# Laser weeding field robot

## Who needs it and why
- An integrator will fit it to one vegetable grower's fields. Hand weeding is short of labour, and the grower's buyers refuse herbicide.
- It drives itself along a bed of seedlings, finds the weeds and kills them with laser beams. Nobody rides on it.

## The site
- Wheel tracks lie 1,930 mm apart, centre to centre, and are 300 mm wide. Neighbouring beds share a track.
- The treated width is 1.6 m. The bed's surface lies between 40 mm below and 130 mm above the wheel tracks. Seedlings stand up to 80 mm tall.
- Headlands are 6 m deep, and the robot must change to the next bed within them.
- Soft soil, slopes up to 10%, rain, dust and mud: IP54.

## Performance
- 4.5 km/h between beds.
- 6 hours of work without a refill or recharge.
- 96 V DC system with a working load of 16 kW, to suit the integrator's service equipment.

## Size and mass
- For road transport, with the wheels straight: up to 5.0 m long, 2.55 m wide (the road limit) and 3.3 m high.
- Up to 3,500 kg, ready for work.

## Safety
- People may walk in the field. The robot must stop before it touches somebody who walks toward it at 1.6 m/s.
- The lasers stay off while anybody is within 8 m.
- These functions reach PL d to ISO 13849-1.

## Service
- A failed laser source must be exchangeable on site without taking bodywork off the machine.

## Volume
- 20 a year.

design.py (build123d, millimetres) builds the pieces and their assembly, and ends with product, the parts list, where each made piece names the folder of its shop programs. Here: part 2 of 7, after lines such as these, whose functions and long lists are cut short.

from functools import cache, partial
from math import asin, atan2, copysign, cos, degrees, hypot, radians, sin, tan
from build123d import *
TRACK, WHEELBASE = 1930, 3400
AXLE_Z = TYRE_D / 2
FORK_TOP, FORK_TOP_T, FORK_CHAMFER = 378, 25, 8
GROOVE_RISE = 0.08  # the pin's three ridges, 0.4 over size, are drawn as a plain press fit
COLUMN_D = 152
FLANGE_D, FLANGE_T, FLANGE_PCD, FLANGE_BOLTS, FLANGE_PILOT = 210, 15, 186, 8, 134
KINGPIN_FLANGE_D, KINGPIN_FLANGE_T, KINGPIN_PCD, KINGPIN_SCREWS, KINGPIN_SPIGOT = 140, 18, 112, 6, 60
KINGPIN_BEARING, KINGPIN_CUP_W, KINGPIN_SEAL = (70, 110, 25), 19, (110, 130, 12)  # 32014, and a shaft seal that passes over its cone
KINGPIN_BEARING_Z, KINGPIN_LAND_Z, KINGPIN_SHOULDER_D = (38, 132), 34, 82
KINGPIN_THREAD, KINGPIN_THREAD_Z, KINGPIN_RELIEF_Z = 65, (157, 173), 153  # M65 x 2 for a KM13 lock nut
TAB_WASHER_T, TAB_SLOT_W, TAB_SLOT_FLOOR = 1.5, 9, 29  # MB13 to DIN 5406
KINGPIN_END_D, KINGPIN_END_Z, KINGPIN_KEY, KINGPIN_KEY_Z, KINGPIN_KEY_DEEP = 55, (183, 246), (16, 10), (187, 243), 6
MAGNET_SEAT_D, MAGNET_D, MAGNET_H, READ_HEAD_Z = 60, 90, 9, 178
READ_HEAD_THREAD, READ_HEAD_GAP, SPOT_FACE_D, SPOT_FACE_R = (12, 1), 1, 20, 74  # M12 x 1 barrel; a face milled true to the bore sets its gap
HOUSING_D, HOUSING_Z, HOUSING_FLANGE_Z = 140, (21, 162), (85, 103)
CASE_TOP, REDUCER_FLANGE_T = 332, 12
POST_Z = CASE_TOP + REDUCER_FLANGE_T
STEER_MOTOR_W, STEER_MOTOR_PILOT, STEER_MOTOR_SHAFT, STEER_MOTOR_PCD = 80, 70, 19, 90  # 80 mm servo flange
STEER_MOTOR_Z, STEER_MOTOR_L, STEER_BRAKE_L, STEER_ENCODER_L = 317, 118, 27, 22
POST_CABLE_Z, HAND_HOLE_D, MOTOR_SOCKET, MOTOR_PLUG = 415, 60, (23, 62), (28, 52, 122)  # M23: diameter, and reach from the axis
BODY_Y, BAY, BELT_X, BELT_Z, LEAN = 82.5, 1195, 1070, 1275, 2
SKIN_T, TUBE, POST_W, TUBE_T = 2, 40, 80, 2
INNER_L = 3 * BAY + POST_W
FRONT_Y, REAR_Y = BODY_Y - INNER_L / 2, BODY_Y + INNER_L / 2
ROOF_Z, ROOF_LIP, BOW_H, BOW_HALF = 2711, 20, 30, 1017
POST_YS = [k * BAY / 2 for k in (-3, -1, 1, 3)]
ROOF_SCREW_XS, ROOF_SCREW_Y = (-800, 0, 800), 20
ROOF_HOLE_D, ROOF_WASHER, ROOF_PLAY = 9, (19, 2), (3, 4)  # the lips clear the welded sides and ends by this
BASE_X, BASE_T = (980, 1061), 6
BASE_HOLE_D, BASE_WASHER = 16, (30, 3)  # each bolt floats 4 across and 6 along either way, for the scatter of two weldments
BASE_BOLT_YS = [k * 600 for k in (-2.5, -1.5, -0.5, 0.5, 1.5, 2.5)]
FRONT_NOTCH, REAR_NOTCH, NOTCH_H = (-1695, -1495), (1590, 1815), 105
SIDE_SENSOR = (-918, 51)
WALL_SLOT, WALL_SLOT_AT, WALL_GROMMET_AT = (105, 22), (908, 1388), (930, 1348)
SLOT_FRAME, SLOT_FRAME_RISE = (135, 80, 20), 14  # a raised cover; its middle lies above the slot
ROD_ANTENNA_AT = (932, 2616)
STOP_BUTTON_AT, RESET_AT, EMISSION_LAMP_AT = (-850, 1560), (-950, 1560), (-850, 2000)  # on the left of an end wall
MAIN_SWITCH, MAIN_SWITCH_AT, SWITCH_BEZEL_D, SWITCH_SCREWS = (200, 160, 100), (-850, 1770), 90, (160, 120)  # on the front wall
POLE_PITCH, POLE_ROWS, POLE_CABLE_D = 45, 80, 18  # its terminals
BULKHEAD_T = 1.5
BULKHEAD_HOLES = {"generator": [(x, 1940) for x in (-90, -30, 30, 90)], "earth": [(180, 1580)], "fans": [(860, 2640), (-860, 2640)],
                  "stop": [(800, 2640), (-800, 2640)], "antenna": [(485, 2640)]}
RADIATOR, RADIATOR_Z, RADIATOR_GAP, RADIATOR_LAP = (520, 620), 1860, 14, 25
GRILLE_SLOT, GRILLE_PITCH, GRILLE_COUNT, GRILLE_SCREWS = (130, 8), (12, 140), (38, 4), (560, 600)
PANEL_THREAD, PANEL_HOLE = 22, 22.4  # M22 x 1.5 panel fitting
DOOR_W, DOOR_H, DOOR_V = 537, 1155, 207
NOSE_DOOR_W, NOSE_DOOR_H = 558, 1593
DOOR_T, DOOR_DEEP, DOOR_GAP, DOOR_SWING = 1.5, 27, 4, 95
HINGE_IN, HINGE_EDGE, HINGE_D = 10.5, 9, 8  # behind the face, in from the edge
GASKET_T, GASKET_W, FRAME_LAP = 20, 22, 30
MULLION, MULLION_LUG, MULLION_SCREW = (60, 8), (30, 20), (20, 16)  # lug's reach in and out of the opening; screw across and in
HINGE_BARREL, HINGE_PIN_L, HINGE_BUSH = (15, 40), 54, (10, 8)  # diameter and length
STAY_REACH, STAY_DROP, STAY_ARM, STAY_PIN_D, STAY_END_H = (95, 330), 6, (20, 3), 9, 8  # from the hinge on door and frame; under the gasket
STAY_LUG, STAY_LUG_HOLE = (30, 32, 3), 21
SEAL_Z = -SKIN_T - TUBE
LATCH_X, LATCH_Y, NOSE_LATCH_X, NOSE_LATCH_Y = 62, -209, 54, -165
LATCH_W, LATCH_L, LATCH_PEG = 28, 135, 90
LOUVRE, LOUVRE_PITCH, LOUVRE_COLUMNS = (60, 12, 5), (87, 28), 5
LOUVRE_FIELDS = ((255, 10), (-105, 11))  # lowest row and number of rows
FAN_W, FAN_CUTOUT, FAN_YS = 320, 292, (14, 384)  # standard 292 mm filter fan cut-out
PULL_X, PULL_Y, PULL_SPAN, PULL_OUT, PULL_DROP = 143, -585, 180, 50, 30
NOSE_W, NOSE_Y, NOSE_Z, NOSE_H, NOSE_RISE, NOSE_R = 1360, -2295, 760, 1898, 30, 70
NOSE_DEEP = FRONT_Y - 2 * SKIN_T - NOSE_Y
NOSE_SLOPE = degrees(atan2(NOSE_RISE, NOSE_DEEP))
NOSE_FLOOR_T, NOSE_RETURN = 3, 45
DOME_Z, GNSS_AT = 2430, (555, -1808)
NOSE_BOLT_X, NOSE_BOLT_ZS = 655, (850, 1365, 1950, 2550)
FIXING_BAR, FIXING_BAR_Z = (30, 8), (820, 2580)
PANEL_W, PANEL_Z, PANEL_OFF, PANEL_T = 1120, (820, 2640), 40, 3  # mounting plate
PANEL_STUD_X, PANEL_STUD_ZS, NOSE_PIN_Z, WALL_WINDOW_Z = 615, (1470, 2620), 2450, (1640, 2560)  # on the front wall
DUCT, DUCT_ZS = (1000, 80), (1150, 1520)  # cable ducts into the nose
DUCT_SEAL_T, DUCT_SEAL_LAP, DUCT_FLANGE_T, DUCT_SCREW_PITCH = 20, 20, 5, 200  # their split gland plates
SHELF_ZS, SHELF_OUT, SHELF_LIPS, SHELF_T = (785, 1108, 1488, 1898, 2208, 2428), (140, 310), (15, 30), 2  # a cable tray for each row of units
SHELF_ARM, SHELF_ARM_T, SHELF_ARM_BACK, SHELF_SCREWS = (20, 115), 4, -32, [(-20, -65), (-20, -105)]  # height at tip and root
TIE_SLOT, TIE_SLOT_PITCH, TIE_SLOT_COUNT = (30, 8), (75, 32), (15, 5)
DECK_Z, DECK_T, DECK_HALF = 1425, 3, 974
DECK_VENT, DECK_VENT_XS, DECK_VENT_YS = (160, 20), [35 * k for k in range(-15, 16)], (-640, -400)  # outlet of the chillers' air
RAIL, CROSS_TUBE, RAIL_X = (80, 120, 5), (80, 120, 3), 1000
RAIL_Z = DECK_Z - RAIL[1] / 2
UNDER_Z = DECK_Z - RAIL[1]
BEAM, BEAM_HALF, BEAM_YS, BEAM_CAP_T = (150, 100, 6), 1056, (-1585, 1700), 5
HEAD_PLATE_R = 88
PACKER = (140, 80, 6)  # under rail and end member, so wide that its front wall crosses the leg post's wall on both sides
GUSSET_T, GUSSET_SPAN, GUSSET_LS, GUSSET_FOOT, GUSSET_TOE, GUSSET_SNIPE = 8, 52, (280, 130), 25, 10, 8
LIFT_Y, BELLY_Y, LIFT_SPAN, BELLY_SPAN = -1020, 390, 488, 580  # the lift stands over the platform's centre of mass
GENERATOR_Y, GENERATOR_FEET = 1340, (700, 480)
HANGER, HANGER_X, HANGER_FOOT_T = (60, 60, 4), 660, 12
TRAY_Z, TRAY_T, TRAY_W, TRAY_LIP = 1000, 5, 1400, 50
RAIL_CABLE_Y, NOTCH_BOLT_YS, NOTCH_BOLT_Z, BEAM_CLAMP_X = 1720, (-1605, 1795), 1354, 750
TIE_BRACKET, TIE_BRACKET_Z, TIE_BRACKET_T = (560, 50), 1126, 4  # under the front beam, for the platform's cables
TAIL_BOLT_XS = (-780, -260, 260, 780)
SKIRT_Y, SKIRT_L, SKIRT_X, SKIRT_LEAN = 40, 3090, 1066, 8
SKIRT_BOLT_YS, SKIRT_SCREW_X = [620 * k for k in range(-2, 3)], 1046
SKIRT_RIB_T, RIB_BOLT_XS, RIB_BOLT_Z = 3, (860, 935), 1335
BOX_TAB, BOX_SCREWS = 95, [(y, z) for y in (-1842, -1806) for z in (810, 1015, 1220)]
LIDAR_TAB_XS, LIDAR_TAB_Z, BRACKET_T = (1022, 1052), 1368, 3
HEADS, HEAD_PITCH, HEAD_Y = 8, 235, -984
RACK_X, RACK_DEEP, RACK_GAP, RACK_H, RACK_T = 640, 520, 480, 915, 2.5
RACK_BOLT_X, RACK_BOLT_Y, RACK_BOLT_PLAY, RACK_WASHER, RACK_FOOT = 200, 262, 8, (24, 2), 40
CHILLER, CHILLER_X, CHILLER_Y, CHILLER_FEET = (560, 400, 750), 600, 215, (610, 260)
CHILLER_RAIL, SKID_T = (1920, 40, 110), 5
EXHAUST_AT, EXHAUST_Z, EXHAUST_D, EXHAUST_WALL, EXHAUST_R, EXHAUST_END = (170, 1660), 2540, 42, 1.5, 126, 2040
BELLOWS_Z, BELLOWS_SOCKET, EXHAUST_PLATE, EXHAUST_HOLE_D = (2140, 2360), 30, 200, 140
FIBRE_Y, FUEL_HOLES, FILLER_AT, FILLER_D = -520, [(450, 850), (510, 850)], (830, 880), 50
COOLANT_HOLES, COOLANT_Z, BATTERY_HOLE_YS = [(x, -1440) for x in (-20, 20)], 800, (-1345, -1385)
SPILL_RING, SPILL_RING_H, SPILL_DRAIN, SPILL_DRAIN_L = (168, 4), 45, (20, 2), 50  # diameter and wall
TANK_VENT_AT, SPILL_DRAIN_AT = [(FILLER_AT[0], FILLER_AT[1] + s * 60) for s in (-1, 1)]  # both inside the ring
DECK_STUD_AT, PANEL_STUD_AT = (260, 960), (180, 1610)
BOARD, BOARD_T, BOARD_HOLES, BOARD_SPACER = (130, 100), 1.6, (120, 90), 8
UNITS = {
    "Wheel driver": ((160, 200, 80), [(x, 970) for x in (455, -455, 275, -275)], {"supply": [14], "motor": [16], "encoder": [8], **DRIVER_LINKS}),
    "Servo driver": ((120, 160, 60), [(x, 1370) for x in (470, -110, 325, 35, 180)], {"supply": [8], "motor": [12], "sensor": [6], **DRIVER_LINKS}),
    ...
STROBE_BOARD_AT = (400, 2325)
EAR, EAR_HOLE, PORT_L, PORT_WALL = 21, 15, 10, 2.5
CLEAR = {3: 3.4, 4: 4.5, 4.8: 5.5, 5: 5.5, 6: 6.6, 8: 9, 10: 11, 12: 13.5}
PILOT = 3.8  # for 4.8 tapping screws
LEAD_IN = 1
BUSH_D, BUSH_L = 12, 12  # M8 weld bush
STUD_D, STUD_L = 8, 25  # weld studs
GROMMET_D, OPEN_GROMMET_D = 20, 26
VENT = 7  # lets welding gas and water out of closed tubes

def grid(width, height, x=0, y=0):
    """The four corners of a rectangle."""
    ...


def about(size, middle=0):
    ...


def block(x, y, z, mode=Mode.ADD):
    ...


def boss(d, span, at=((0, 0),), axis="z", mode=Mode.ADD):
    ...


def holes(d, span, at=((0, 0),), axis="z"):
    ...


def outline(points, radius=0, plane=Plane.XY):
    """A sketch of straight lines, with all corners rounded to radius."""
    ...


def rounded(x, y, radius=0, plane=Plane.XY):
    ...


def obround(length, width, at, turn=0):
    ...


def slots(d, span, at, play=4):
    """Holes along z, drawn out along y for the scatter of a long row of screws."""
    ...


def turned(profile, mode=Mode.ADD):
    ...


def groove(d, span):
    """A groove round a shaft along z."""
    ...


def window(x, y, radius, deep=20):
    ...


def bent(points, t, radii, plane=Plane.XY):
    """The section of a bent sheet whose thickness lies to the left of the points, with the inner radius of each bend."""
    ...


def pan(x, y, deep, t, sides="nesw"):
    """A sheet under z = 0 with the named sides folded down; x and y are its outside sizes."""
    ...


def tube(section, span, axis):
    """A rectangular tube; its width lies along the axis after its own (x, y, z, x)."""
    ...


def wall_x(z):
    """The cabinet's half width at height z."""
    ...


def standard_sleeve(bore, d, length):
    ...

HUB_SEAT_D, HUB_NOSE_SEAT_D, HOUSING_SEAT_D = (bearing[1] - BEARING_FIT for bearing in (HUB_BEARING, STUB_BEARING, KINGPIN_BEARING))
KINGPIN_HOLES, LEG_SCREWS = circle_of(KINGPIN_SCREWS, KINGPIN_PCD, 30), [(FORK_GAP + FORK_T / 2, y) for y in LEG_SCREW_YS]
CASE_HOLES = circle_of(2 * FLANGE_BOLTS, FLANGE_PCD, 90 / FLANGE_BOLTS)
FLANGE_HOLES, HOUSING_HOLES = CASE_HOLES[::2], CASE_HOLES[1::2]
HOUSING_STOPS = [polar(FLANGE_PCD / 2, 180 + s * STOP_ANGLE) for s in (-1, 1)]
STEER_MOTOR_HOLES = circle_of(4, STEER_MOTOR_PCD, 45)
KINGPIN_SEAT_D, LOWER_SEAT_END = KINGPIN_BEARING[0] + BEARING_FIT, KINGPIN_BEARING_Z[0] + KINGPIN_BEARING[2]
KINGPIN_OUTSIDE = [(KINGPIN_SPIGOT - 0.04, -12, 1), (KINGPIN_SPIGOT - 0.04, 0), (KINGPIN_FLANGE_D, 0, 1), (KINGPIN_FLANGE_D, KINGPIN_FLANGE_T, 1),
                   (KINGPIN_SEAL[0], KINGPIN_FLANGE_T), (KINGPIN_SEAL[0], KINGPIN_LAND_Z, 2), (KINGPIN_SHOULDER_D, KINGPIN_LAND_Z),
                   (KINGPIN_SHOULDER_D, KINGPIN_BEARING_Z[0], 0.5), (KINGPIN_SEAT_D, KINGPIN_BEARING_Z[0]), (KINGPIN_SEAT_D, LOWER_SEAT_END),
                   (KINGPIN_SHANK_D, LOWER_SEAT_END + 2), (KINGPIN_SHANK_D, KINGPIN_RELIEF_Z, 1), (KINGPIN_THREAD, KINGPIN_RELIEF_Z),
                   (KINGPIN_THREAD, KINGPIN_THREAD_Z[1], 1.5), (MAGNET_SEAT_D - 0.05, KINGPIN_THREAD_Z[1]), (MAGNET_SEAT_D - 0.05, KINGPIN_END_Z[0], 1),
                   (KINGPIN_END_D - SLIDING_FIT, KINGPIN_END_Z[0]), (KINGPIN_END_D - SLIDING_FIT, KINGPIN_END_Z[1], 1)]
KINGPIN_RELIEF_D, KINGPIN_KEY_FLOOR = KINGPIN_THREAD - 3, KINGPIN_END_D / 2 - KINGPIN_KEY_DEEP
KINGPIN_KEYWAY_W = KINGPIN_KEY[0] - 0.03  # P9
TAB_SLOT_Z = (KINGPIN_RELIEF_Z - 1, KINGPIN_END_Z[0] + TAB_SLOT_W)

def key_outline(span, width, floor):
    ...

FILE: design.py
@cache
def make_kingpin():
    """Only the lower cone's seat is a press fit: the upper cone slides, so that the nut can set it."""
    with BuildPart() as part:
        turned([(0, KINGPIN_OUTSIDE[0][1]), *KINGPIN_OUTSIDE, (0, KINGPIN_END_Z[1])])
        groove(KINGPIN_RELIEF_D, (KINGPIN_RELIEF_Z, KINGPIN_THREAD_Z[0]))
        holes(12, (0, KINGPIN_FLANGE_T), KINGPIN_HOLES)
        for turn in (0, 180):
            extrude(Rot(0, 0, turn) * key_outline(KINGPIN_KEY_Z, KINGPIN_KEYWAY_W, KINGPIN_KEY_FLOOR), KINGPIN_KEY[1], mode=Mode.SUBTRACT)
        extrude(key_outline(TAB_SLOT_Z, TAB_SLOT_W, TAB_SLOT_FLOOR), KINGPIN_KEY[1], mode=Mode.SUBTRACT)
    return part.part


@cache
def make_kingpin_key():
    with BuildPart() as part:
        extrude(key_outline(KINGPIN_KEY_Z, KINGPIN_KEY[0], KINGPIN_KEY_FLOOR), KINGPIN_KEY[1])
    return part.part


CUP_RACE = [(103, KINGPIN_BEARING[2] - KINGPIN_CUP_W), (93, KINGPIN_BEARING[2] - 2)]


@cache
def make_bearing_cone():
    """z = 0 is its back face. It carries the rollers as a plain band"""
    bore, _, width = KINGPIN_BEARING
    with BuildPart() as part:
        turned([(bore, 0, 1), (92, 0), (92, CUP_RACE[0][1]), *CUP_RACE, (82, CUP_RACE[1][1]), (82, width), (bore, width, 1)])
    return part.part


@cache
def make_bearing_cup():
    _, d, width = KINGPIN_BEARING
    wide, narrow = ((race + 0.04, z) for race, z in CUP_RACE)
    with BuildPart() as part:
        turned([wide, (d, wide[1], 0.5), (d, width, 1), (narrow[0], width), narrow])
    return part.part


@cache
def make_tab_washer():
    """The inner tab lies in the kingpin's slot, and an outer one is bent up into a notch of the nut; the others are left undrawn"""
    with BuildPart() as part:
        add(standard_sleeve(KINGPIN_THREAD + 0.2, 79, TAB_WASHER_T))
        block((TAB_SLOT_FLOOR + 1, 36), about(TAB_SLOT_W - 1), (0, TAB_WASHER_T))
        block((36, 40 + TAB_WASHER_T), about(6), (0, TAB_WASHER_T))
        block((40, 40 + TAB_WASHER_T), about(6), (0, 8))
    return part.part


@cache
def make_kingpin_nut():
    with BuildPart() as part:
        turned([(KINGPIN_THREAD, 0), (79, 0), (85, 3), (85, 12), (KINGPIN_THREAD, 12)])
        with PolarLocations(42.5, 4):
            Box(6, 7, 30, mode=Mode.SUBTRACT)
    return part.part


HOUSING_OUTSIDE = [(HOUSING_D, HOUSING_Z[0], 2), (HOUSING_D, HOUSING_FLANGE_Z[0]), (FLANGE_D, HOUSING_FLANGE_Z[0], 1), (FLANGE_D, HOUSING_FLANGE_Z[1], 1),
                   (FLANGE_PILOT - 0.06, HOUSING_FLANGE_Z[1]), (FLANGE_PILOT - 0.06, HOUSING_Z[1], 1)]
HOUSING_BORE, SEAL_SEAT_END = 100, HOUSING_Z[0] + KINGPIN_SEAL[2]
HOUSING_LOWER = [(KINGPIN_SEAL[1], HOUSING_Z[0], 1), (KINGPIN_SEAL[1], SEAL_SEAT_END), (120, SEAL_SEAT_END), (120, KINGPIN_BEARING_Z[0]),
                 (HOUSING_SEAT_D, KINGPIN_BEARING_Z[0], 1), (HOUSING_SEAT_D, LOWER_SEAT_END), (HOUSING_BORE, LOWER_SEAT_END)]
HOUSING_UPPER = [(HOUSING_SEAT_D, HOUSING_Z[1], 1), (HOUSING_SEAT_D, KINGPIN_BEARING_Z[1]), (HOUSING_BORE, KINGPIN_BEARING_Z[1])]


@cache
def make_bearing_housing():
    with BuildPart() as part:
        turned(HOUSING_OUTSIDE + HOUSING_UPPER + HOUSING_LOWER[::-1])
        holes(12, HOUSING_FLANGE_Z, HOUSING_HOLES + HOUSING_STOPS)
        holes(CLEAR[12], HOUSING_FLANGE_Z, FLANGE_HOLES)
    return part.part


CASE_Z = (HOUSING_FLANGE_Z[1], CASE_TOP)
CASE_WAIST = (CASE_Z[0] + FLANGE_T, CASE_Z[1] - FLANGE_T)
CASE_OUTSIDE = [(FLANGE_D, CASE_Z[0], 1), (FLANGE_D, CASE_WAIST[0]), *[(COLUMN_D, z) for z in CASE_WAIST], (FLANGE_D, CASE_WAIST[1]), (FLANGE_D, CASE_Z[1], 1)]
CASE_INSIDE = [(FLANGE_PILOT, z, LEAD_IN) for z in CASE_Z]


@cache
def make_gear_case():
    """One bore, cut right through in one pass, centres both the bearing housing and the reducer."""
    with BuildPart() as part:
        turned(CASE_OUTSIDE + CASE_INSIDE[::-1])
        holes(CLEAR[12], CASE_Z, CASE_HOLES)
        holes(READ_HEAD_THREAD[0], (-COLUMN_D, 0), [(0, READ_HEAD_Z)], "x")
        holes(SPOT_FACE_D, (-COLUMN_D, -SPOT_FACE_R), [(0, READ_HEAD_Z)], "x")
    return part.part


HEAD_PLATE_Z = UNDER_Z - BEAM[1] - FLANGE_T
POST_TOP = HEAD_PLATE_Z - AXLE_Z - FORK_TOP
POST_OUTSIDE = [(FLANGE_D, POST_Z, 1), (FLANGE_D, POST_Z + FLANGE_T, 1), (COLUMN_D, POST_Z + FLANGE_T, 4), (COLUMN_D, POST_TOP, 1)]
POST_INSIDE = [(FLANGE_PILOT, z, LEAD_IN) for z in (POST_Z, POST_TOP)]


@cache
def make_leg_post():
    """The steering motor is plugged in through the hand hole."""
    with BuildPart() as part:
        turned(POST_OUTSIDE + POST_INSIDE[::-1])
        holes(12, (POST_Z, POST_Z + FLANGE_T), FLANGE_HOLES)
        holes(HAND_HOLE_D, (-COLUMN_D, 0), [(0, POST_CABLE_Z)], "x")
    return part.part


@cache
def make_motor_plug():
    (d, near, far), at = MOTOR_PLUG, [(0, POST_CABLE_Z)]
    with BuildPart() as part:
        boss(d, (20 - far, -near), at, "x")
        boss(22, (-far, -near), at, "x")
        holes(MOTOR_SOCKET[0], (-MOTOR_SOCKET[1], -near), at, "x")
    return part.part


@cache
def make_post_grommet():
    at = [(0, POST_CABLE_Z)]
    with BuildPart() as part:
        boss(HAND_HOLE_D + 8, (-COLUMN_D / 2 - 3, -COLUMN_D / 2), at, "x")
        boss(HAND_HOLE_D, (-COLUMN_D / 2, 18 - COLUMN_D / 2), at, "x")
        holes(MOTOR_PLUG[0] - 1, (-COLUMN_D, 0), at, "x")
    return part.part


@cache
def make_read_head():
    with BuildPart() as part:
        boss(READ_HEAD_THREAD[0], (-SPOT_FACE_R, -MAGNET_D / 2 - READ_HEAD_GAP), [(0, READ_HEAD_Z)], "x")
        boss(16, (-COLUMN_D / 2 - 22, -SPOT_FACE_R), [(0, READ_HEAD_Z)], "x")
    return part.part


@cache
def make_steering_reducer():
    """The ring gear housing. Its planets and teeth are left undrawn"""
    pilot = FLANGE_PILOT - 0.06
    with BuildPart() as part:
        turned([(80.1, 202), (124, 202, 2), (124, 318), (pilot, 320), (pilot, CASE_TOP), (FLANGE_D, CASE_TOP), (FLANGE_D, POST_Z), (pilot, POST_Z),
                (pilot, POST_Z + 6, 1), (116, POST_Z + 6), (116, STEER_MOTOR_Z), (STEER_MOTOR_PILOT, STEER_MOTOR_Z), (STEER_MOTOR_PILOT, 312),
                (32.1, 312), (32.1, 298), (72, 298), (72, 275.1), (104, 275.1), (104, 249.9), (80.1, 249.9)])
        holes(CLEAR[12], (CASE_TOP, POST_Z), FLANGE_HOLES)
        holes(6, (STEER_MOTOR_Z - 16, STEER_MOTOR_Z), STEER_MOTOR_HOLES)
    return part.part


@cache
def make_steering_reducer_output():
    with BuildPart() as part:
        turned([(KINGPIN_END_D, 185, 1), (80, 185), (80, 250), (102, 250), (102, 275), (0, 275), (0, 248), (KINGPIN_END_D, 248)])
        block(about(2 * (KINGPIN_KEY_FLOOR + KINGPIN_KEY[1] + 0.3)), about(KINGPIN_KEY[0] + 0.03), (185, 248), Mode.SUBTRACT)
    return part.part


@cache
def make_steering_reducer_input():
    with BuildPart() as part:
        turned([(0, 275.5), (38, 275.5), (38, 297.9), (32, 297.9), (32, 311), (STEER_MOTOR_SHAFT, 311), (STEER_MOTOR_SHAFT, 283), (0, 283)])
        block((0, 12.3), about(6.03), (285, 311), Mode.SUBTRACT)
    return part.part


def servo_section(z):
    """The 80 mm motor's section, with its corners cut back for the flange screws."""
    a, b = STEER_MOTOR_W / 2, 25
    quarter = [(a, b - 3), (b, b - 3), (b - 3, b), (b - 3, a)]
    points = [p for k in range(4) for p in [Vector(q).rotate(Axis.Z, 90 * k) for q in quarter]]
    return outline([(p.X, p.Y) for p in points], plane=Plane.XY.offset(z))


@cache
def make_steering_stator():
    with BuildPart() as part:
        extrude(rounded(about(STEER_MOTOR_W), about(STEER_MOTOR_W), 6), 8)
        extrude(servo_section(8), STEER_MOTOR_L - 8)
        boss(STEER_MOTOR_PILOT - 0.06, (-3, 0))
        holes(20.1, (-3, STEER_MOTOR_L))
        holes(45, (19.9, 100.1))
        holes(CLEAR[6], (0, 8), STEER_MOTOR_HOLES)
        boss(MOTOR_SOCKET[0], (-MOTOR_SOCKET[1], -STEER_MOTOR_W / 2), [(0, POST_CABLE_Z - STEER_MOTOR_Z)], "x")
    return part.part


@cache
def make_steering_rotor():
    with BuildPart() as part:
        turned([(0, -32), (STEER_MOTOR_SHAFT, -32, 1), (STEER_MOTOR_SHAFT, -4), (20, -4), (20, 20), (44, 20), (44, 100), (20, 100), (20, STEER_MOTOR_L),
                (12, STEER_MOTOR_L), (12, 158), (0, 158)])
        block((6, 12), about(6), (-29, -7))  # key
    return part.part


@cache
def make_steering_brake():
    with BuildPart() as part:
        extrude(servo_section(0), STEER_BRAKE_L)
        holes(12.4, (0, STEER_BRAKE_L))
        holes(24, (0, 3))
    return part.part


@cache
def make_steering_encoder():
    with BuildPart() as part:
        extrude(servo_section(0), STEER_ENCODER_L)
        holes(13, (0, 14))
    return part.part


# ---------------------------------------------------------------- frame

MEMBER_HALF = RAIL_X - RAIL[0] / 2
RAIL_TOP, RAIL_BOTTOM = (RAIL[1] / 2 - RAIL[2], RAIL[1] / 2), (-RAIL[1] / 2, RAIL[2] - RAIL[1] / 2)
HANGER_YS = [*about(LIFT_SPAN, LIFT_Y), *about(BELLY_SPAN, BELLY_Y)]
SKIRT_RIB_YS = [y + RAIL[0] / 2 for y in (HANGER_YS[1], HANGER_YS[2], GENERATOR_Y - GENERATOR_FEET[1] / 2)]
DECK_EDGES = [FRONT_Y, HANGER_YS[1] - 10, HANGER_YS[3] + 20, REAR_Y]
DECK_TOP = DECK_Z + DECK_T
RACK_FEET = [p for s in (1, -1) for p in grid(2 * RACK_BOLT_X, 2 * RACK_BOLT_Y, s * RACK_X, LIFT_Y)]
CHILLER_AT = [(s * CHILLER_X, BODY_Y + e * CHILLER_Y) for s in (1, -1) for e in (-1, 1)]
CHILLER_RAIL_YS = [y for _, middle in CHILLER_AT[:2] for y in about(CHILLER_FEET[1], middle)]
MOUNT_AT = grid(*GENERATOR_FEET, 0, GENERATOR_Y)
FIBRE_HOLES = [(s * (150 + 36 * k), FIBRE_Y) for s in (-1, 1) for k in range(HEADS // 2)[::s]]
POLE_XS = [POLE_PITCH * (k - 1.5) for k in range(4)]
BATTERY_HOLES = [(MAIN_SWITCH_AT[0] + x, y) for x, y in zip(POLE_XS, BATTERY_HOLE_YS)]


@cache
def make_side_rail():
    with BuildPart() as part:
        tube((RAIL[1], RAIL[0], RAIL[2]), about(INNER_L), "y")
        holes(BUSH_D, RAIL_TOP, [(0, y) for y in BASE_BOLT_YS])
        holes(GROMMET_D, about(RAIL[0]), [(RAIL_CABLE_Y - BODY_Y, WALL_GROMMET_AT[1] - RAIL_Z)], "x")
        holes(BUSH_D, about(RAIL[0]), [(y - BODY_Y, NOTCH_BOLT_Z - RAIL_Z) for y in NOTCH_BOLT_YS], "x")  # the inboard ones vent the tube
        holes(BUSH_D, RAIL_BOTTOM, [(0, SKIRT_Y - BODY_Y + y) for y in SKIRT_BOLT_YS])
    return part.part


def member_tube(section=RAIL):
    tube(section, about(2 * MEMBER_HALF), "x")
    holes(VENT, RAIL_BOTTOM)


@cache
def make_cross_member():
    """All are drilled in one jig, though only three of them carry skirt ribs."""
    with BuildPart() as part:
        member_tube(CROSS_TUBE)
        holes(BUSH_D, (0, RAIL[0] / 2), [p for x in RIB_BOLT_XS for p in both(x, RIB_BOLT_Z - RAIL_Z)], "y")
    return part.part


@cache
def make_rack_member():
    with BuildPart() as part:
        add(make_cross_member())
        holes(BUSH_D, RAIL_TOP, [(x, RACK_BOLT_Y - LIFT_SPAN / 2) for x, _ in RACK_FEET[::2]])
    return part.part


@cache
def make_generator_member():
    with BuildPart() as part:
        add(make_cross_member())
        holes(CLEAR[12], RAIL_TOP, [(x, 0) for x in about(GENERATOR_FEET[0])])
    return part.part


@cache
def make_end_member():
    with BuildPart() as part:
        member_tube()
        holes(BUSH_D, (-RAIL[0] / 2, RAIL[2] - RAIL[0] / 2), [(x, 0) for x in TAIL_BOLT_XS], "y")
        holes(CLEAR[8], (-RAIL[0] / 2, 0), both(NOSE_BOLT_X, 0), "y")
        holes(16, (0, RAIL[0] / 2), both(NOSE_BOLT_X, 0), "y")  # lets the screw's head and its key through
        holes(GROMMET_D, about(RAIL[0]), [(s * WALL_GROMMET_AT[0], WALL_GROMMET_AT[1] - RAIL_Z) for s in (-1, 1)], "y")
    return part.part


@cache
def make_axle_beam():
    with BuildPart() as part:
        tube(BEAM, about(2 * BEAM_HALF), "x")
        holes(VENT, (-BEAM[1] / 2, 0))
    return part.part


@cache
def make_beam_cap():
    with BuildPart() as part:
        extrude(rounded(about(BEAM[0] - 4), about(BEAM[1] - 4), 10), BEAM_CAP_T)
    return part.part


FRONT_OFFSET = BEAM_YS[0] + WHEELBASE / 2


@cache
def make_front_head_plate():
    with BuildPart() as part:
        boss(2 * HEAD_PLATE_R, (0, FLANGE_T))
        block(about(2 * HEAD_PLATE_R), (0, FRONT_OFFSET + BEAM[0] / 2 - 5), (0, FLANGE_T))
    return part.part


@cache
def make_rear_head_plate():
    with BuildPart() as part:
        extrude(rounded(about(2 * HEAD_PLATE_R), about(BEAM[0] + 2 * (GUSSET_FOOT + 5)), 15), FLANGE_T)
    return part.part


def gusset(length):
    """x along the rail from the beam's side, y up from the head plate."""
    height, snipe = BEAM[1], GUSSET_SNIPE
    with BuildPart() as part:
        extrude(outline([(0, snipe), (snipe, 0), (GUSSET_FOOT, 0), (length, height - GUSSET_TOE), (length, height), (snipe, height), (0, height - snipe)]),
                GUSSET_T / 2, both=True)
    return part.part


@cache
def make_long_gusset():
    return gusset(GUSSET_LS[0])


@cache
def make_short_gusset():
    return gusset(GUSSET_LS[1])


@cache
def make_tie_bracket():
    """The platform's cables are tied down on it, so that only their loops move. z = 0 is the face that they lie on."""
    (width, deep), t, height = TIE_BRACKET, TIE_BRACKET_T, UNDER_Z - BEAM[1] - TIE_BRACKET_Z
    section = [(width / 2, height), (width / 2, 0), (-width / 2, 0), (-width / 2, height)]
    with BuildPart() as part:
        extrude(bent(section, t, [t] * 2, Plane.XZ), deep / 2, both=True)
        with BuildSketch(), GridLocations(TIE_SLOT_PITCH[1], 0, width // TIE_SLOT_PITCH[1] - 1, 1):
            SlotOverall(*TIE_SLOT, rotation=90)
        extrude(amount=-t, mode=Mode.SUBTRACT)
    return part.part


@cache
def make_packer():
    with BuildPart() as part:
        tube(PACKER, (0, BEAM[1]), "z")
        holes(VENT, (0, PACKER[1]), [(0, 12)], "y")
    return part.part


@cache
def make_hanger():
    with BuildPart() as part:
        tube(HANGER, (0, UNDER_Z - TRAY_Z - HANGER_FOOT_T), "z")
        holes(VENT, (0, HANGER[1]), [(0, 20)], "y")
    return part.part


@cache
def make_hanger_foot():
    with BuildPart() as part:
        extrude(rounded(about(HANGER[0] + 14), about(HANGER[1] + 14), 8), HANGER_FOOT_T)
        holes(12, (0, HANGER_FOOT_T))
    return part.part


def deck_plate(k):
    block(about(2 * DECK_HALF), (DECK_EDGES[k] + 2, DECK_EDGES[k + 1] - 2), (0, DECK_T))


@cache
def make_front_deck():
    with BuildPart() as part:
        deck_plate(0)
        holes(OPEN_GROMMET_D, (0, DECK_T), COOLANT_HOLES + BATTERY_HOLES)
        holes(BUSH_D + 1, (0, DECK_T), RACK_FEET[::2])
    return part.part


@cache
def make_middle_deck():
    with BuildPart() as part:
        deck_plate(1)
        holes(OPEN_GROMMET_D, (0, DECK_T), FIBRE_HOLES)
        holes(BUSH_D + 1, (0, DECK_T), RACK_FEET[1::2])
        with BuildSketch():
            with Locations(*[(x, y) for x in DECK_VENT_XS for y in DECK_VENT_YS]):
                SlotOverall(*DECK_VENT, rotation=90)
        extrude(amount=DECK_T, mode=Mode.SUBTRACT)
    return part.part


@cache
def make_chiller_rail():
    """Lifts the chillers over the doors' sills and lugs, so that they slide straight out onto a lift table.."""
    (length, width, height), t = CHILLER_RAIL, RACK_T
    section = [(width / 2, height), (-width / 2, height), (-width / 2, 0), (width / 2, 0)]
    with BuildPart() as part:
        extrude(bent(section, t, [t] * 2, Plane.YZ), length / 2, both=True)
        holes(CLEAR[8], (height - t, height), both(CHILLER_X + CHILLER_FEET[0] / 2, 0))
    return part.part


@cache
def make_keeper():
    with BuildPart() as part:
        turned([(0, 0), (10, 0), (10, SKID_T + 0.3), (19, SKID_T + 0.3, 1), (19, SKID_T + 7), (0, SKID_T + 7)])
    return part.part

@cache
def make_rear_deck():
    with BuildPart() as part:
        deck_plate(2)
        holes(CLEAR[12], (0, DECK_T), MOUNT_AT)
        holes(OPEN_GROMMET_D, (0, DECK_T), FUEL_HOLES)
        holes(FILLER_D + 0.5, (0, DECK_T), [FILLER_AT])
        holes(PANEL_HOLE, (0, DECK_T), [TANK_VENT_AT])
        holes(SPILL_DRAIN[0], (0, DECK_T), [SPILL_DRAIN_AT])
        holes(STUD_D, (0, DECK_T), [DECK_STUD_AT])
    return part.part


@cache
def make_spill_ring():
    """Welded tight to the deck round filler and vent. It holds 0.8 l, and drains to the ground."""
    d, wall = SPILL_RING
    return standard_sleeve(d - 2 * wall, d, SPILL_RING_H)


@cache
def make_spill_drain():
    d, wall = SPILL_DRAIN
    return standard_sleeve(d - 2 * wall, d, SPILL_DRAIN_L)


# ---------------------------------------------------------------- cabinet (wall pieces: x along the wall, y up it, z outward)

OPENING_W, OPENING_V = 2 * DOOR_W + 3 * DOOR_GAP, (DOOR_V - DOOR_GAP, DOOR_V + DOOR_H + DOOR_GAP)
WALL_H = round((ROOF_Z - SKIN_T - BELT_Z) / cos(radians(LEAN)))
HINGE_X, NOSE_HINGE_X = (w + DOOR_GAP / 2 - HINGE_EDGE for w in (DOOR_W, NOSE_DOOR_W))
BASE_TOP, BOW_Z = DECK_Z + BASE_T, ROOF_Z - BOW_H
POST_L = (BOW_Z - BASE_TOP) / cos(radians(LEAN))
POST_X = wall_x((BOW_Z + BASE_TOP) / 2) - (SKIN_T + TUBE / 2) / cos(radians(LEAN))


def side_panel(bay, notch=None):
    x = [POST_YS[k] + (0.5 if k == bay else -0.5) if 0 < k < 3 else INNER_L / 2 * (1 if k else -1) for k in (bay, bay + 1)]
    block(x, (0, WALL_H), (-SKIN_T, 0))
    window(about(OPENING_W, (bay - 1) * BAY), OPENING_V, 1)
    if notch:
        window([y - BODY_Y for y in notch], (-10, NOTCH_H), 3)


@cache
def make_front_side_panel():
    with BuildPart() as part:
        side_panel(0, FRONT_NOTCH)
        holes(PANEL_HOLE, (-SKIN_T, 0), [(SIDE_SENSOR[0] - BODY_Y, SIDE_SENSOR[1])])
    return part.part


@cache
def make_middle_side_panel():
    with BuildPart() as part:
        side_panel(1)
    return part.part


@cache
def make_rear_side_panel():
    with BuildPart() as part:
        side_panel(2, REAR_NOTCH)
    return part.part


@cache
def make_base_bar():
    with BuildPart() as part:
        block(BASE_X, about(INNER_L), (0, BASE_T))
        slots(BASE_HOLE_D, (0, BASE_T), [(RAIL_X, y) for y in BASE_BOLT_YS])
    return part.part


@cache
def make_cabinet_post():
    with BuildPart() as part:
        tube((TUBE, POST_W, TUBE_T), about(POST_L + TUBE), "z")
        level = Vector(sin(radians(LEAN)), 0, cos(radians(LEAN)))
        split(bisect_by=Plane((0, 0, POST_L / 2), z_dir=-level))
        split(bisect_by=Plane((0, 0, -POST_L / 2), z_dir=level))
        holes(VENT, (-TUBE, 0), [(0, 20 - POST_L / 2)], "x")
    return part.part


def door_rail(length, hinge_x, toward):
    with BuildPart() as part:
        tube((TUBE, TUBE, TUBE_T), about(length), "x")
        holes(HINGE_BUSH[0], (0, toward * TUBE), [(s * hinge_x, SKIN_T + TUBE / 2 - HINGE_IN) for s in (-1, 1)], "y")
    return part.part


@cache
def make_sill():
    return door_rail(BAY - POST_W, HINGE_X, 1)


@cache
def make_header():
    return door_rail(BAY - POST_W, HINGE_X, -1)


@cache
def make_roof_bow():
    with BuildPart() as part:
        tube((POST_W, BOW_H, TUBE_T), about(2 * BOW_HALF), "x")
        holes(PILOT, (0, BOW_H), [(x, y) for x in ROOF_SCREW_XS for y in about(2 * ROOF_SCREW_Y)])
    return part.part


def end_wall(bottom):
    """x across the robot, y is the height above the ground."""
    top = ROOF_Z - SKIN_T
    extrude(outline([(-wall_x(bottom), bottom), (wall_x(bottom), bottom), (wall_x(top), top), (-wall_x(top), top)]), SKIN_T)


def both(x, y):
    return [(x, y), (-x, y)]


LIDAR_TAB_HOLES = [p for x in LIDAR_TAB_XS for p in both(x, LIDAR_TAB_Z)]
PANEL_STUDS = [p for z in PANEL_STUD_ZS for p in both(PANEL_STUD_X, z)]


@cache
def make_front_wall():
    with BuildPart() as part:
        end_wall(BELT_Z + 5)
        window(about(DUCT[0] + 2 * DUCT_SEAL_LAP + 20), about(DUCT[1] + 2 * DUCT_SEAL_LAP + 10, DUCT_ZS[1]), 10)
        window(about(DUCT[0]), WALL_WINDOW_Z, 20)
        for at in both(*WALL_SLOT_AT):
            extrude(obround(*WALL_SLOT, at), SKIN_T, mode=Mode.SUBTRACT)
        holes(GROMMET_D, (0, SKIN_T), both(*WALL_GROMMET_AT))
        holes(PANEL_HOLE, (0, SKIN_T), [*both(*ROD_ANTENNA_AT), STOP_BUTTON_AT, RESET_AT, EMISSION_LAMP_AT])
        holes(SWITCH_BEZEL_D + 1, (0, SKIN_T), [MAIN_SWITCH_AT])
        holes(CLEAR[6], (0, SKIN_T), grid(*SWITCH_SCREWS, *MAIN_SWITCH_AT))
        holes(CLEAR[8], (0, SKIN_T), [p for z in NOSE_BOLT_ZS[1:] for p in both(NOSE_BOLT_X, z)])
        holes(PILOT, (0, SKIN_T), LIDAR_TAB_HOLES)
        holes(STUD_D, (0, SKIN_T), PANEL_STUDS + both(NOSE_BOLT_X, NOSE_PIN_Z))
    return part.part


@cache
def make_wall_stud():
    """z = 0 is the wall's face; the head is welded on behind it."""
    with BuildPart() as part:
        turned([(0, -SKIN_T - 3), (19, -SKIN_T - 3), (19, -SKIN_T), (STUD_D, -SKIN_T), (STUD_D, STUD_L - SKIN_T, 1), (0, STUD_L - SKIN_T)])
    return part.part


@cache
def make_slot_frame():
    with BuildPart() as part:
        pan(about(SLOT_FRAME[0]), about(SLOT_FRAME[1], SLOT_FRAME_RISE), SLOT_FRAME[2], SKIN_T)
        extrude(obround(*WALL_SLOT, (0, 0)), -SKIN_T, mode=Mode.SUBTRACT)
    return part.part


@cache
def make_bulkhead():
    """Shuts the engine's bay off from the chillers and lasers.."""
    side = [(wall_x(z) - (SKIN_T + TUBE) / cos(radians(LEAN)), z) for z in (BASE_TOP, BOW_Z)]
    with BuildPart() as part:
        extrude(outline([*side, *[(-x, z) for x, z in side[::-1]]]), BULKHEAD_T)
        holes(OPEN_GROMMET_D, (0, BULKHEAD_T), [at for row in BULKHEAD_HOLES.values() for at in row])
    return part.part


REAR_ANTENNA_HOLE, EXHAUST_HOLE = (-GNSS_AT[0], ROOF_Z - 70), (-EXHAUST_AT[0], EXHAUST_Z)
RADIATOR_CORE = [size - 2 * RADIATOR_LAP for size in RADIATOR]
GRILLE_HOLES = grid(*GRILLE_SCREWS) + both(GRILLE_SCREWS[0] / 2, 0)
EXHAUST_SCREWS = grid(EXHAUST_PLATE - 30, EXHAUST_PLATE - 30)


@cache
def make_rear_wall():
    with BuildPart() as part:
        end_wall(DECK_Z + 1)
        holes(PANEL_HOLE, (0, SKIN_T), [*both(*STOP_BUTTON_AT), EMISSION_LAMP_AT])
        holes(EXHAUST_HOLE_D, (0, SKIN_T), [EXHAUST_HOLE])
        holes(CLEAR[4.8], (0, SKIN_T), [(EXHAUST_HOLE[0] + x, EXHAUST_Z + z) for x, z in EXHAUST_SCREWS])
        holes(GROMMET_D, (0, SKIN_T), [REAR_ANTENNA_HOLE])
        window(about(RADIATOR_CORE[0]), about(RADIATOR_CORE[1], RADIATOR_Z), 10)
        holes(PILOT, (0, SKIN_T), [(x, RADIATOR_Z + z) for x, z in GRILLE_HOLES])
    return part.part


@cache
def make_radiator_grille():
    with BuildPart() as part:
        with BuildSketch():
            RectangleRounded(GRILLE_SCREWS[0] + 30, GRILLE_SCREWS[1] + 30, 10)
            with GridLocations(*GRILLE_PITCH, *GRILLE_COUNT):
                SlotOverall(*GRILLE_SLOT, rotation=90, mode=Mode.SUBTRACT)
        extrude(amount=SKIN_T)
        holes(CLEAR[4.8], (0, SKIN_T), GRILLE_HOLES)
    return part.part


@cache
def make_radiator_gasket():
    """Joins the radiator to the rear wall, so that none of its air comes back.."""
    with BuildPart() as part:
        extrude(rounded(about(RADIATOR[0]), about(RADIATOR[1]), 3), GASKET_T)
        window(about(RADIATOR_CORE[0]), about(RADIATOR_CORE[1]), 10, GASKET_T)
    return part.part


ROOF_HALF = round(wall_x(ROOF_Z - ROOF_LIP)) + ROOF_PLAY[0] + SKIN_T
ROOF_END = INNER_L / 2 + 2 * SKIN_T + ROOF_PLAY[1]


def roof_holes(ys):
    return [(x, y) for y in ys for x in ROOF_SCREW_XS]


MIDDLE_ROOF_HOLES = roof_holes(about(BAY - 2 * ROOF_SCREW_Y))
END_ROOF_HOLES = roof_holes(about(BAY - 2 * ROOF_SCREW_Y, BAY))


@cache
def make_middle_roof():
    with BuildPart() as part:
        pan(about(2 * ROOF_HALF), about(BAY - 1), ROOF_LIP, SKIN_T, "ew")
        holes(ROOF_HOLE_D, (-SKIN_T, 0), MIDDLE_ROOF_HOLES)
    return part.part


@cache
def make_end_roof():
    with BuildPart() as part:
        pan(about(2 * ROOF_HALF), (BAY / 2 + 0.5, ROOF_END), ROOF_LIP, SKIN_T, "new")
        holes(ROOF_HOLE_D, (-SKIN_T, 0), END_ROOF_HOLES)
    return part.part


# ---------------------------------------------------------------- doors (x across, y up, z outward; hand is -1 for the left one of a pair)


def clear_height(door_h):
    return door_h + 2 * (DOOR_GAP - 1 - GASKET_W)


def door_frame(door_w, door_h, outer_y, lap, t):
    """A frame round both doors of a pair."""
    half_w, half_h = door_w + 1.5 * DOOR_GAP - 1, door_h / 2 + DOOR_GAP - 1
    with BuildPart() as part:
        extrude(rounded(about(2 * (half_w + lap)), outer_y or about(2 * (half_h + lap)), 3), t)
        window(about(2 * (half_w - GASKET_W)), about(clear_height(door_h)), 6, t)
    return part.part


@cache
def make_seal_frame():
    return door_frame(DOOR_W, DOOR_H, None, FRAME_LAP, SKIN_T)


@cache
def make_nose_seal_frame():
    return door_frame(NOSE_DOOR_W, NOSE_DOOR_H, (-NOSE_DOOR_H / 2 - DOOR_GAP, NOSE_DOOR_H / 2 + FRAME_LAP), FRAME_LAP, SKIN_T)


@cache
def make_door_gasket():
    return door_frame(DOOR_W, DOOR_H, None, 0, GASKET_T)


@cache
def make_nose_gasket():
    return door_frame(NOSE_DOOR_W, NOSE_DOOR_H, None, 0, GASKET_T)


MULLION_GASKET_T = GASKET_T + SKIN_T - MULLION[1]


def mullion(door_h):
    """The bar behind the doors' meeting edges, which the latches catch. It unscrews, so that lasers and chillers come out through the doors."""
    (width, t), length = MULLION, clear_height(door_h)
    with BuildPart() as part:
        block(about(width), about(length - 2), (0, t))
        holes(CLEAR[6], (0, t), grid(2 * MULLION_SCREW[0], length - 2 * MULLION_SCREW[1]))
    return part.part


@cache
def make_mullion():
    return mullion(DOOR_H)


@cache
def make_nose_mullion():
    return mullion(NOSE_DOOR_H)


@cache
def make_mullion_lug():
    with BuildPart() as part:
        block(about(MULLION[0]), (-MULLION_LUG[0], MULLION_LUG[1]), (-MULLION[1], 0))
        holes(6, (-MULLION[1], 0), both(MULLION_SCREW[0], -MULLION_SCREW[1]))
    return part.part


def mullion_gasket(door_h):
    with BuildPart() as part:
        block(about(GASKET_W), about(clear_height(door_h)), (0, MULLION_GASKET_T))
    return part.part


@cache
def make_mullion_gasket():
    return mullion_gasket(DOOR_H)


@cache
def make_nose_mullion_gasket():
    return mullion_gasket(NOSE_DOOR_H)


def door_middle(width, hand):
    return hand * (width + DOOR_GAP) / 2


def door_pan(width, height, hand, latch_x, latch_y):
    pan(about(width), about(height), DOOR_DEEP, DOOR_T)
    holes(HINGE_D + 0.3, about(height), [(hand * (width / 2 - HINGE_EDGE), -HINGE_IN)], "y")
    x = hand * latch_x - door_middle(width, hand)
    holes(PANEL_HOLE, (-DOOR_T, 0), [(x, latch_y)])
    holes(8.3, (-DOOR_T, 0), [(x, latch_y - LATCH_PEG)])


@cache
def plain_door(*sizes):
    with BuildPart() as part:
        door_pan(*sizes)
    return part.part


LOUVRE_GRIDS = [{"at": ((1 - LOUVRE_COLUMNS) / 2 * LOUVRE_PITCH[0], low), "pitch": LOUVRE_PITCH, "count": (LOUVRE_COLUMNS, rows)} for low, rows in LOUVRE_FIELDS]


def louvre_places():
    return [(g["at"][0] + i * g["pitch"][0], g["at"][1] + j * g["pitch"][1]) for g in LOUVRE_GRIDS for j in range(g["count"][1]) for i in range(g["count"][0])]


@cache
def louvre_hood():
    length, width, rise = LOUVRE
    with BuildPart() as part:
        for drop, mode in ((0, Mode.ADD), (DOOR_T, Mode.SUBTRACT)):
            with BuildPart(mode=mode):
                extrude(outline([(-width / 2, -5), (width / 2, -5), (width / 2, -drop), (-width / 2, rise - drop)], plane=Plane.YZ), length / 2, both=True)
                ends = [(length / 2, -5), (length / 2, -drop), (length / 2 - rise - 1, rise + 1 - drop)]
                extrude(outline([*ends, *[(-x, z) for x, z in ends[::-1]]], plane=Plane.XZ), width, both=True, mode=Mode.INTERSECT)
    return part.part


def louvre_door(hand):
    with BuildPart() as part:
        add(plain_door(DOOR_W, DOOR_H, hand, LATCH_X, LATCH_Y))
        with Locations(*louvre_places()):
            Box(*LOUVRE[:2], 4 * DOOR_T, mode=Mode.SUBTRACT)
            add(louvre_hood())
    return part.part


@cache
def make_left_louvre_door():
    return louvre_door(-1)


@cache
def make_right_louvre_door():
    return louvre_door(1)


def fan_door(hand):
    with BuildPart() as part:
        door_pan(DOOR_W, DOOR_H, hand, LATCH_X, LATCH_Y)
        for y in FAN_YS:
            window(about(FAN_CUTOUT), about(FAN_CUTOUT, y), 1, DOOR_T)
    return part.part


@cache
def make_left_fan_door():
    return fan_door(-1)


@cache
def make_right_fan_door():
    return fan_door(1)


def nose_door(hand):
    with BuildPart() as part:
        door_pan(NOSE_DOOR_W, NOSE_DOOR_H, hand, NOSE_LATCH_X, NOSE_LATCH_Y)
        holes(CLEAR[6], (-DOOR_T, 0), [(x, PULL_Y) for x in about(PULL_SPAN, hand * PULL_X - door_middle(NOSE_DOOR_W, hand))])
    return part.part


@cache
def make_left_nose_door():
    return nose_door(-1)


@cache
def make_right_nose_door():
    return nose_door(1)


@cache
def make_door_corner():
    """Fills the slit at a corner of a nose door, which is then welded tight and ground flush."""
    with BuildPart() as part:
        block(about(2 * DOOR_T), about(2 * DOOR_T), (-DOOR_DEEP, -DOOR_T))
    return part.part


@cache
def make_hinge_barrel():
    """Its neck clears the bends in the door's corner."""
    d, length = HINGE_BARREL
    with BuildPart() as part:
        add(standard_sleeve(HINGE_D, d, length))
        groove(d - 2 * DOOR_T, (0, 2))
    return part.part


@cache
def make_hinge_pin():
    """Pushed in from inside the open door. The knurl under its head is drawn as a plain press fit"""
    knurl = HINGE_D + GROOVE_RISE
    with BuildPart() as part:
        turned([(0, -HINGE_PIN_L), (HINGE_D - 0.1, -HINGE_PIN_L, 1), (HINGE_D - 0.1, -11), (knurl, -10), (knurl, 0), (12, 0), (12, 2), (8, 2), (8, 6),
                (12, 6), (12, 8), (0, 8)])
    return part.part


@cache
def make_hinge_bush(flange_h):
    d, length = HINGE_BUSH
    with BuildPart() as part:
        turned([(HINGE_D, -length), (d + GROOVE_RISE, -length, 0.5), (d + GROOVE_RISE, 0), (16, 0), (16, flange_h), (HINGE_D, flange_h, 0.5)])
    return part.part


# A stay's ends as seen from above the hinge: along the shut door, and outward
STAY_ON_DOOR = Vector(STAY_REACH[0], HINGE_IN - DOOR_T - STAY_LUG_HOLE)
STAY_ON_FRAME = Vector(STAY_REACH[1], HINGE_IN + SEAL_Z - SKIN_T - STAY_LUG_HOLE)
STAY_SHUT, STAY_OPEN = ((STAY_ON_FRAME - STAY_ON_DOOR.rotate(Axis.Z, angle)).length for angle in (0, DOOR_SWING))


@cache
def make_stay_arm():
    """The far end of its slot stops the door."""
    (width, t), slot_w, start = STAY_ARM, STAY_PIN_D + 0.1, STAY_SHUT - 4
    with BuildPart() as part:
        extrude(obround(STAY_OPEN + width + 4, width, (STAY_OPEN / 2, 0)), t / 2, both=True)
        holes(slot_w, about(t))
        extrude(obround(STAY_OPEN - start + slot_w, slot_w, ((start + STAY_OPEN) / 2, 0)), t / 2, both=True, mode=Mode.SUBTRACT)
    return part.part


@cache
def make_stay_end(d, play):
    """A shouldered rivet through the arm, tapped from above. The slider's disc springs and friction washers are drawn in one with it"""
    z = STAY_ARM[1] / 2 + play
    with BuildPart() as part:
        turned([(0, -z - 3), (d, -z - 3), (d, -z), (STAY_PIN_D, -z), (STAY_PIN_D, z), (d, z), (d, STAY_END_H), (0, STAY_END_H)])
        holes(6, (-2, STAY_END_H))
    return part.part


@cache
def make_stay_lug():
    width, leg, t = STAY_LUG
    back = -STAY_LUG_HOLE
    with BuildPart() as part:
        extrude(bent([(back, leg), (back, 0), (back + leg, 0)], t, [t], Plane.YZ), width / 2, both=True)
        holes(CLEAR[6], (0, t))
    return part.part


NOSE_OPENING = (2 * NOSE_DOOR_W + 3 * DOOR_GAP, NOSE_DOOR_H + 2 * DOOR_GAP)
CAM_Z = SEAL_Z - SKIN_T


@cache
def make_latch_body():
    with BuildPart() as part:
        extrude(obround(LATCH_L, LATCH_W, (0, -LATCH_PEG / 2), 90), 5)
        boss(PANEL_THREAD, (-14, 0))
        boss(18, (CAM_Z + 3, -14))
        boss(8, (-4, 0), [(0, -LATCH_PEG)])
        boss(16, (5, 9), [(0, -LATCH_PEG - 6)])  # key cylinder
        holes(12.1, (CAM_Z, 5))
    return part.part


@cache
def make_latch_handle():
    with BuildPart() as part:
        extrude(Pos(0, 0, 5.05) * obround(94, 22, (0, -36), 90), 8)
        boss(12, (CAM_Z, 6))
        boss(15, (CAM_Z, CAM_Z + 2.95))
        block(about(8), about(8), (CAM_Z - 3.9, CAM_Z))
        holes(5, (CAM_Z - 4, CAM_Z + 12))
    return part.part


@cache
def make_latch_cam():
    with BuildPart() as part:
        foot = Pos(0, 0, -6.5) * obround(69, 38, (15.5, 0))
        extrude(foot, -1.5)
        extrude(foot, 6.5, taper=62)  # the ramp draws the door in
        holes(10, (-8, -4))
        block(about(8.05), about(8.05), (-4, 0), Mode.SUBTRACT)
    return part.part


@cache
def make_filter_fan():
    body, slats, pitch = FAN_CUTOUT - 0.4, 18, 16
    with BuildPart() as part:
        extrude(rounded(about(FAN_W), about(FAN_W), 6), 12)
        chamfer(part.edges().group_by(Axis.Z)[-1], 3)
        extrude(rounded(about(body), about(body), 2), -34)
        extrude(rounded(about(body - 4), about(body - 4), 0, Plane.XY.offset(-31)), 27, mode=Mode.SUBTRACT)
        for s in (-1, 1):  # barbs that catch behind the door's sheet
            barb = [(s * body / 2, -DOOR_T), (s * (FAN_CUTOUT / 2 + 0.8), -DOOR_T), (s * body / 2, -DOOR_T - 6)]
            extrude(outline(barb, plane=Plane.XZ), 20, both=True)
        with Locations((0, 0, 4)), GridLocations(0, pitch, 1, slats):
            Box(body - 10, 7, 28, rotation=(35, 0, 0), mode=Mode.SUBTRACT)
        turned([(214, -31), (226, -31), (226, -104), (214, -104)])
        holes(214, (-34, -31))
        boss(80, (-104, -50))
        with Locations((0, 0, -100)):
            Box(220, 8, 8)
            Box(8, 220, 8)
    return part.part


@cache
def make_pull_end():
    side = [(0, 14), (0, -14), (PULL_OUT - 10, -PULL_DROP - 12), (PULL_OUT + 12, -PULL_DROP - 12), (PULL_OUT + 12, -PULL_DROP + 10), (18, 14)]
    with BuildPart() as part:
        extrude(outline([(y, z) for z, y in side], 3, Plane.YZ), 11, both=True)
        holes(6, (0, 18))
    return part.part


@cache
def make_pull_bar():
    with BuildPart() as part:
        boss(20, about(PULL_SPAN - 22), [(-PULL_DROP, PULL_OUT)], "x")
    return part.part


# ---------------------------------------------------------------- nose (origin at the foot of its front face)

NOSE_TOP = Plane((0, 0, NOSE_H), x_dir=(1, 0, 0), z_dir=(0, -sin(radians(NOSE_SLOPE)), cos(radians(NOSE_SLOPE))))
NOSE_ANTENNA_HOLE = (GNSS_AT[0] - 110, GNSS_AT[1] - NOSE_Y - 70)


@cache
def make_nose_shell():
    x = NOSE_W / 2
    plan = [(NOSE_RETURN - x, NOSE_DEEP), (-x, NOSE_DEEP), (-x, 0), (x, 0), (x, NOSE_DEEP), (x - NOSE_RETURN, NOSE_DEEP)]
    with BuildPart() as part:
        extrude(bent(plan, SKIN_T, [SKIN_T, NOSE_R - SKIN_T, NOSE_R - SKIN_T, SKIN_T]), NOSE_H + 2 * NOSE_RISE)
        split(bisect_by=NOSE_TOP, keep=Keep.BOTTOM)
        block(about(NOSE_OPENING[0]), (0, SKIN_T), (0, NOSE_OPENING[1]), Mode.SUBTRACT)
        holes(PANEL_HOLE, (0, SKIN_T), [(0, DOME_Z - NOSE_Z)], "y")
        holes(CLEAR[8], (NOSE_DEEP - SKIN_T, NOSE_DEEP), [p for z in (*NOSE_BOLT_ZS, NOSE_PIN_Z) for p in both(NOSE_BOLT_X, z - NOSE_Z)], "y")
        holes(CLEAR[4.8], about(NOSE_W), [(y - NOSE_Y, z - NOSE_Z) for y, z in BOX_SCREWS], "x")
    return part.part


def nose_plan(t):
    """Roof and floor stop half a millimetre inside the shell's face, for the corner weld."""
    with BuildSketch() as sketch:
        add(rounded(about(NOSE_W - 1), (0.5, NOSE_DEEP)))
        fillet(sketch.vertices().group_by(Axis.Y)[0], NOSE_R - 0.5)
    extrude(sketch.sketch, t)


@cache
def make_nose_roof():
    with BuildPart() as part:
        nose_plan(SKIN_T)
        holes(GROMMET_D, (0, SKIN_T), [NOSE_ANTENNA_HOLE])
    return part.part


@cache
def make_nose_floor():
    with BuildPart() as part:
        nose_plan(NOSE_FLOOR_T)
        holes(HINGE_BUSH[0], (0, NOSE_FLOOR_T), both(NOSE_HINGE_X, HINGE_IN))
        holes(GROMMET_D, (0, NOSE_FLOOR_T), [(DRAIN.X, DRAIN.Y - NOSE_Y)])
    return part.part


@cache
def make_nose_jamb():
    with BuildPart() as part:
        tube((TUBE, TUBE, TUBE_T), (0, NOSE_OPENING[1]), "z")
        holes(VENT, (0, TUBE), [(0, NOSE_OPENING[1] / 2)], "y")
    return part.part


@cache
def make_nose_header():
    return door_rail(NOSE_OPENING[0] + 2 * TUBE, NOSE_HINGE_X, -1)


@cache
def make_nose_fixing_bar():
    with BuildPart() as part:
        block(about(FIXING_BAR[0]), FIXING_BAR_Z, (0, FIXING_BAR[1]))
        holes(8, (0, FIXING_BAR[1]), [(0, z) for z in NOSE_BOLT_ZS])
        holes(CLEAR[8], (0, FIXING_BAR[1]), [(0, NOSE_PIN_Z)])
    return part.part


DUCT_SCREWS = [(x, z) for x in range(-DUCT[0] // 2, DUCT[0] // 2 + 1, DUCT_SCREW_PITCH) for z in about(DUCT[1] + DUCT_SEAL_LAP)]


@cache
def make_nose_back():
    with BuildPart() as part:
        block(about(NOSE_W), (NOSE_Z - NOSE_FLOOR_T, NOSE_Z + NOSE_H + NOSE_RISE), (0, SKIN_T))
        for z in DUCT_ZS:
            window(about(DUCT[0]), about(DUCT[1], z), 20)
            holes(PILOT, (0, SKIN_T), [(u, z + v) for u, v in DUCT_SCREWS])
        holes(CLEAR[8], (0, SKIN_T), [p for z in (*NOSE_BOLT_ZS, NOSE_PIN_Z) for p in both(NOSE_BOLT_X, z)] + PANEL_STUDS)
        holes(GROMMET_D, (0, SKIN_T), [(x, COOLANT_Z) for x, _ in COOLANT_HOLES])
    return part.part


def ear_holes(name):
    width, height, _ = UNITS[name][0]
    return [(x, z) for x in (about(width - 40) if width > 200 else [0]) for z in about(height + 2 * EAR_HOLE)]


def unit_holes(name):
    return [(x + u, z + v) for x, z in UNITS[name][1] for u, v in ear_holes(name)]


BOARD_SCREWS = grid(*BOARD_HOLES, *STROBE_BOARD_AT)
ARM_EDGES = [(SHELF_ZS[0] - SHELF_ARM[0], -1), *[(z, 1) for z in SHELF_ZS[1:]]]  # the lowest tray's arms are turned over
SHELF_HOLES = [(z + up * v, out) for z, up in ARM_EDGES for out, v in SHELF_SCREWS]


@cache
def make_mounting_plate():
    x, foot = PANEL_W / 2, PANEL_T - PANEL_OFF
    hat = [(x + 36, foot), (x, foot), (x, 0), (-x, 0), (-x, foot), (-x - 36, foot)]
    with BuildPart() as part:
        extrude(bent(hat, PANEL_T, [PANEL_T] * 4, Plane.XZ.offset(-PANEL_Z[0])), PANEL_Z[1] - PANEL_Z[0], dir=(0, 1, 0))
        for z in DUCT_ZS:
            window(about(DUCT[0]), about(DUCT[1], z), 20)
        holes(4, (-PANEL_T, 0), [p for name in UNITS for p in unit_holes(name)])
        holes(3, (-PANEL_T, 0), BOARD_SCREWS)
        holes(STUD_D, (-PANEL_T, 0), [PANEL_STUD_AT])
        holes(5, about(PANEL_W), SHELF_HOLES, "x")
    return part.part
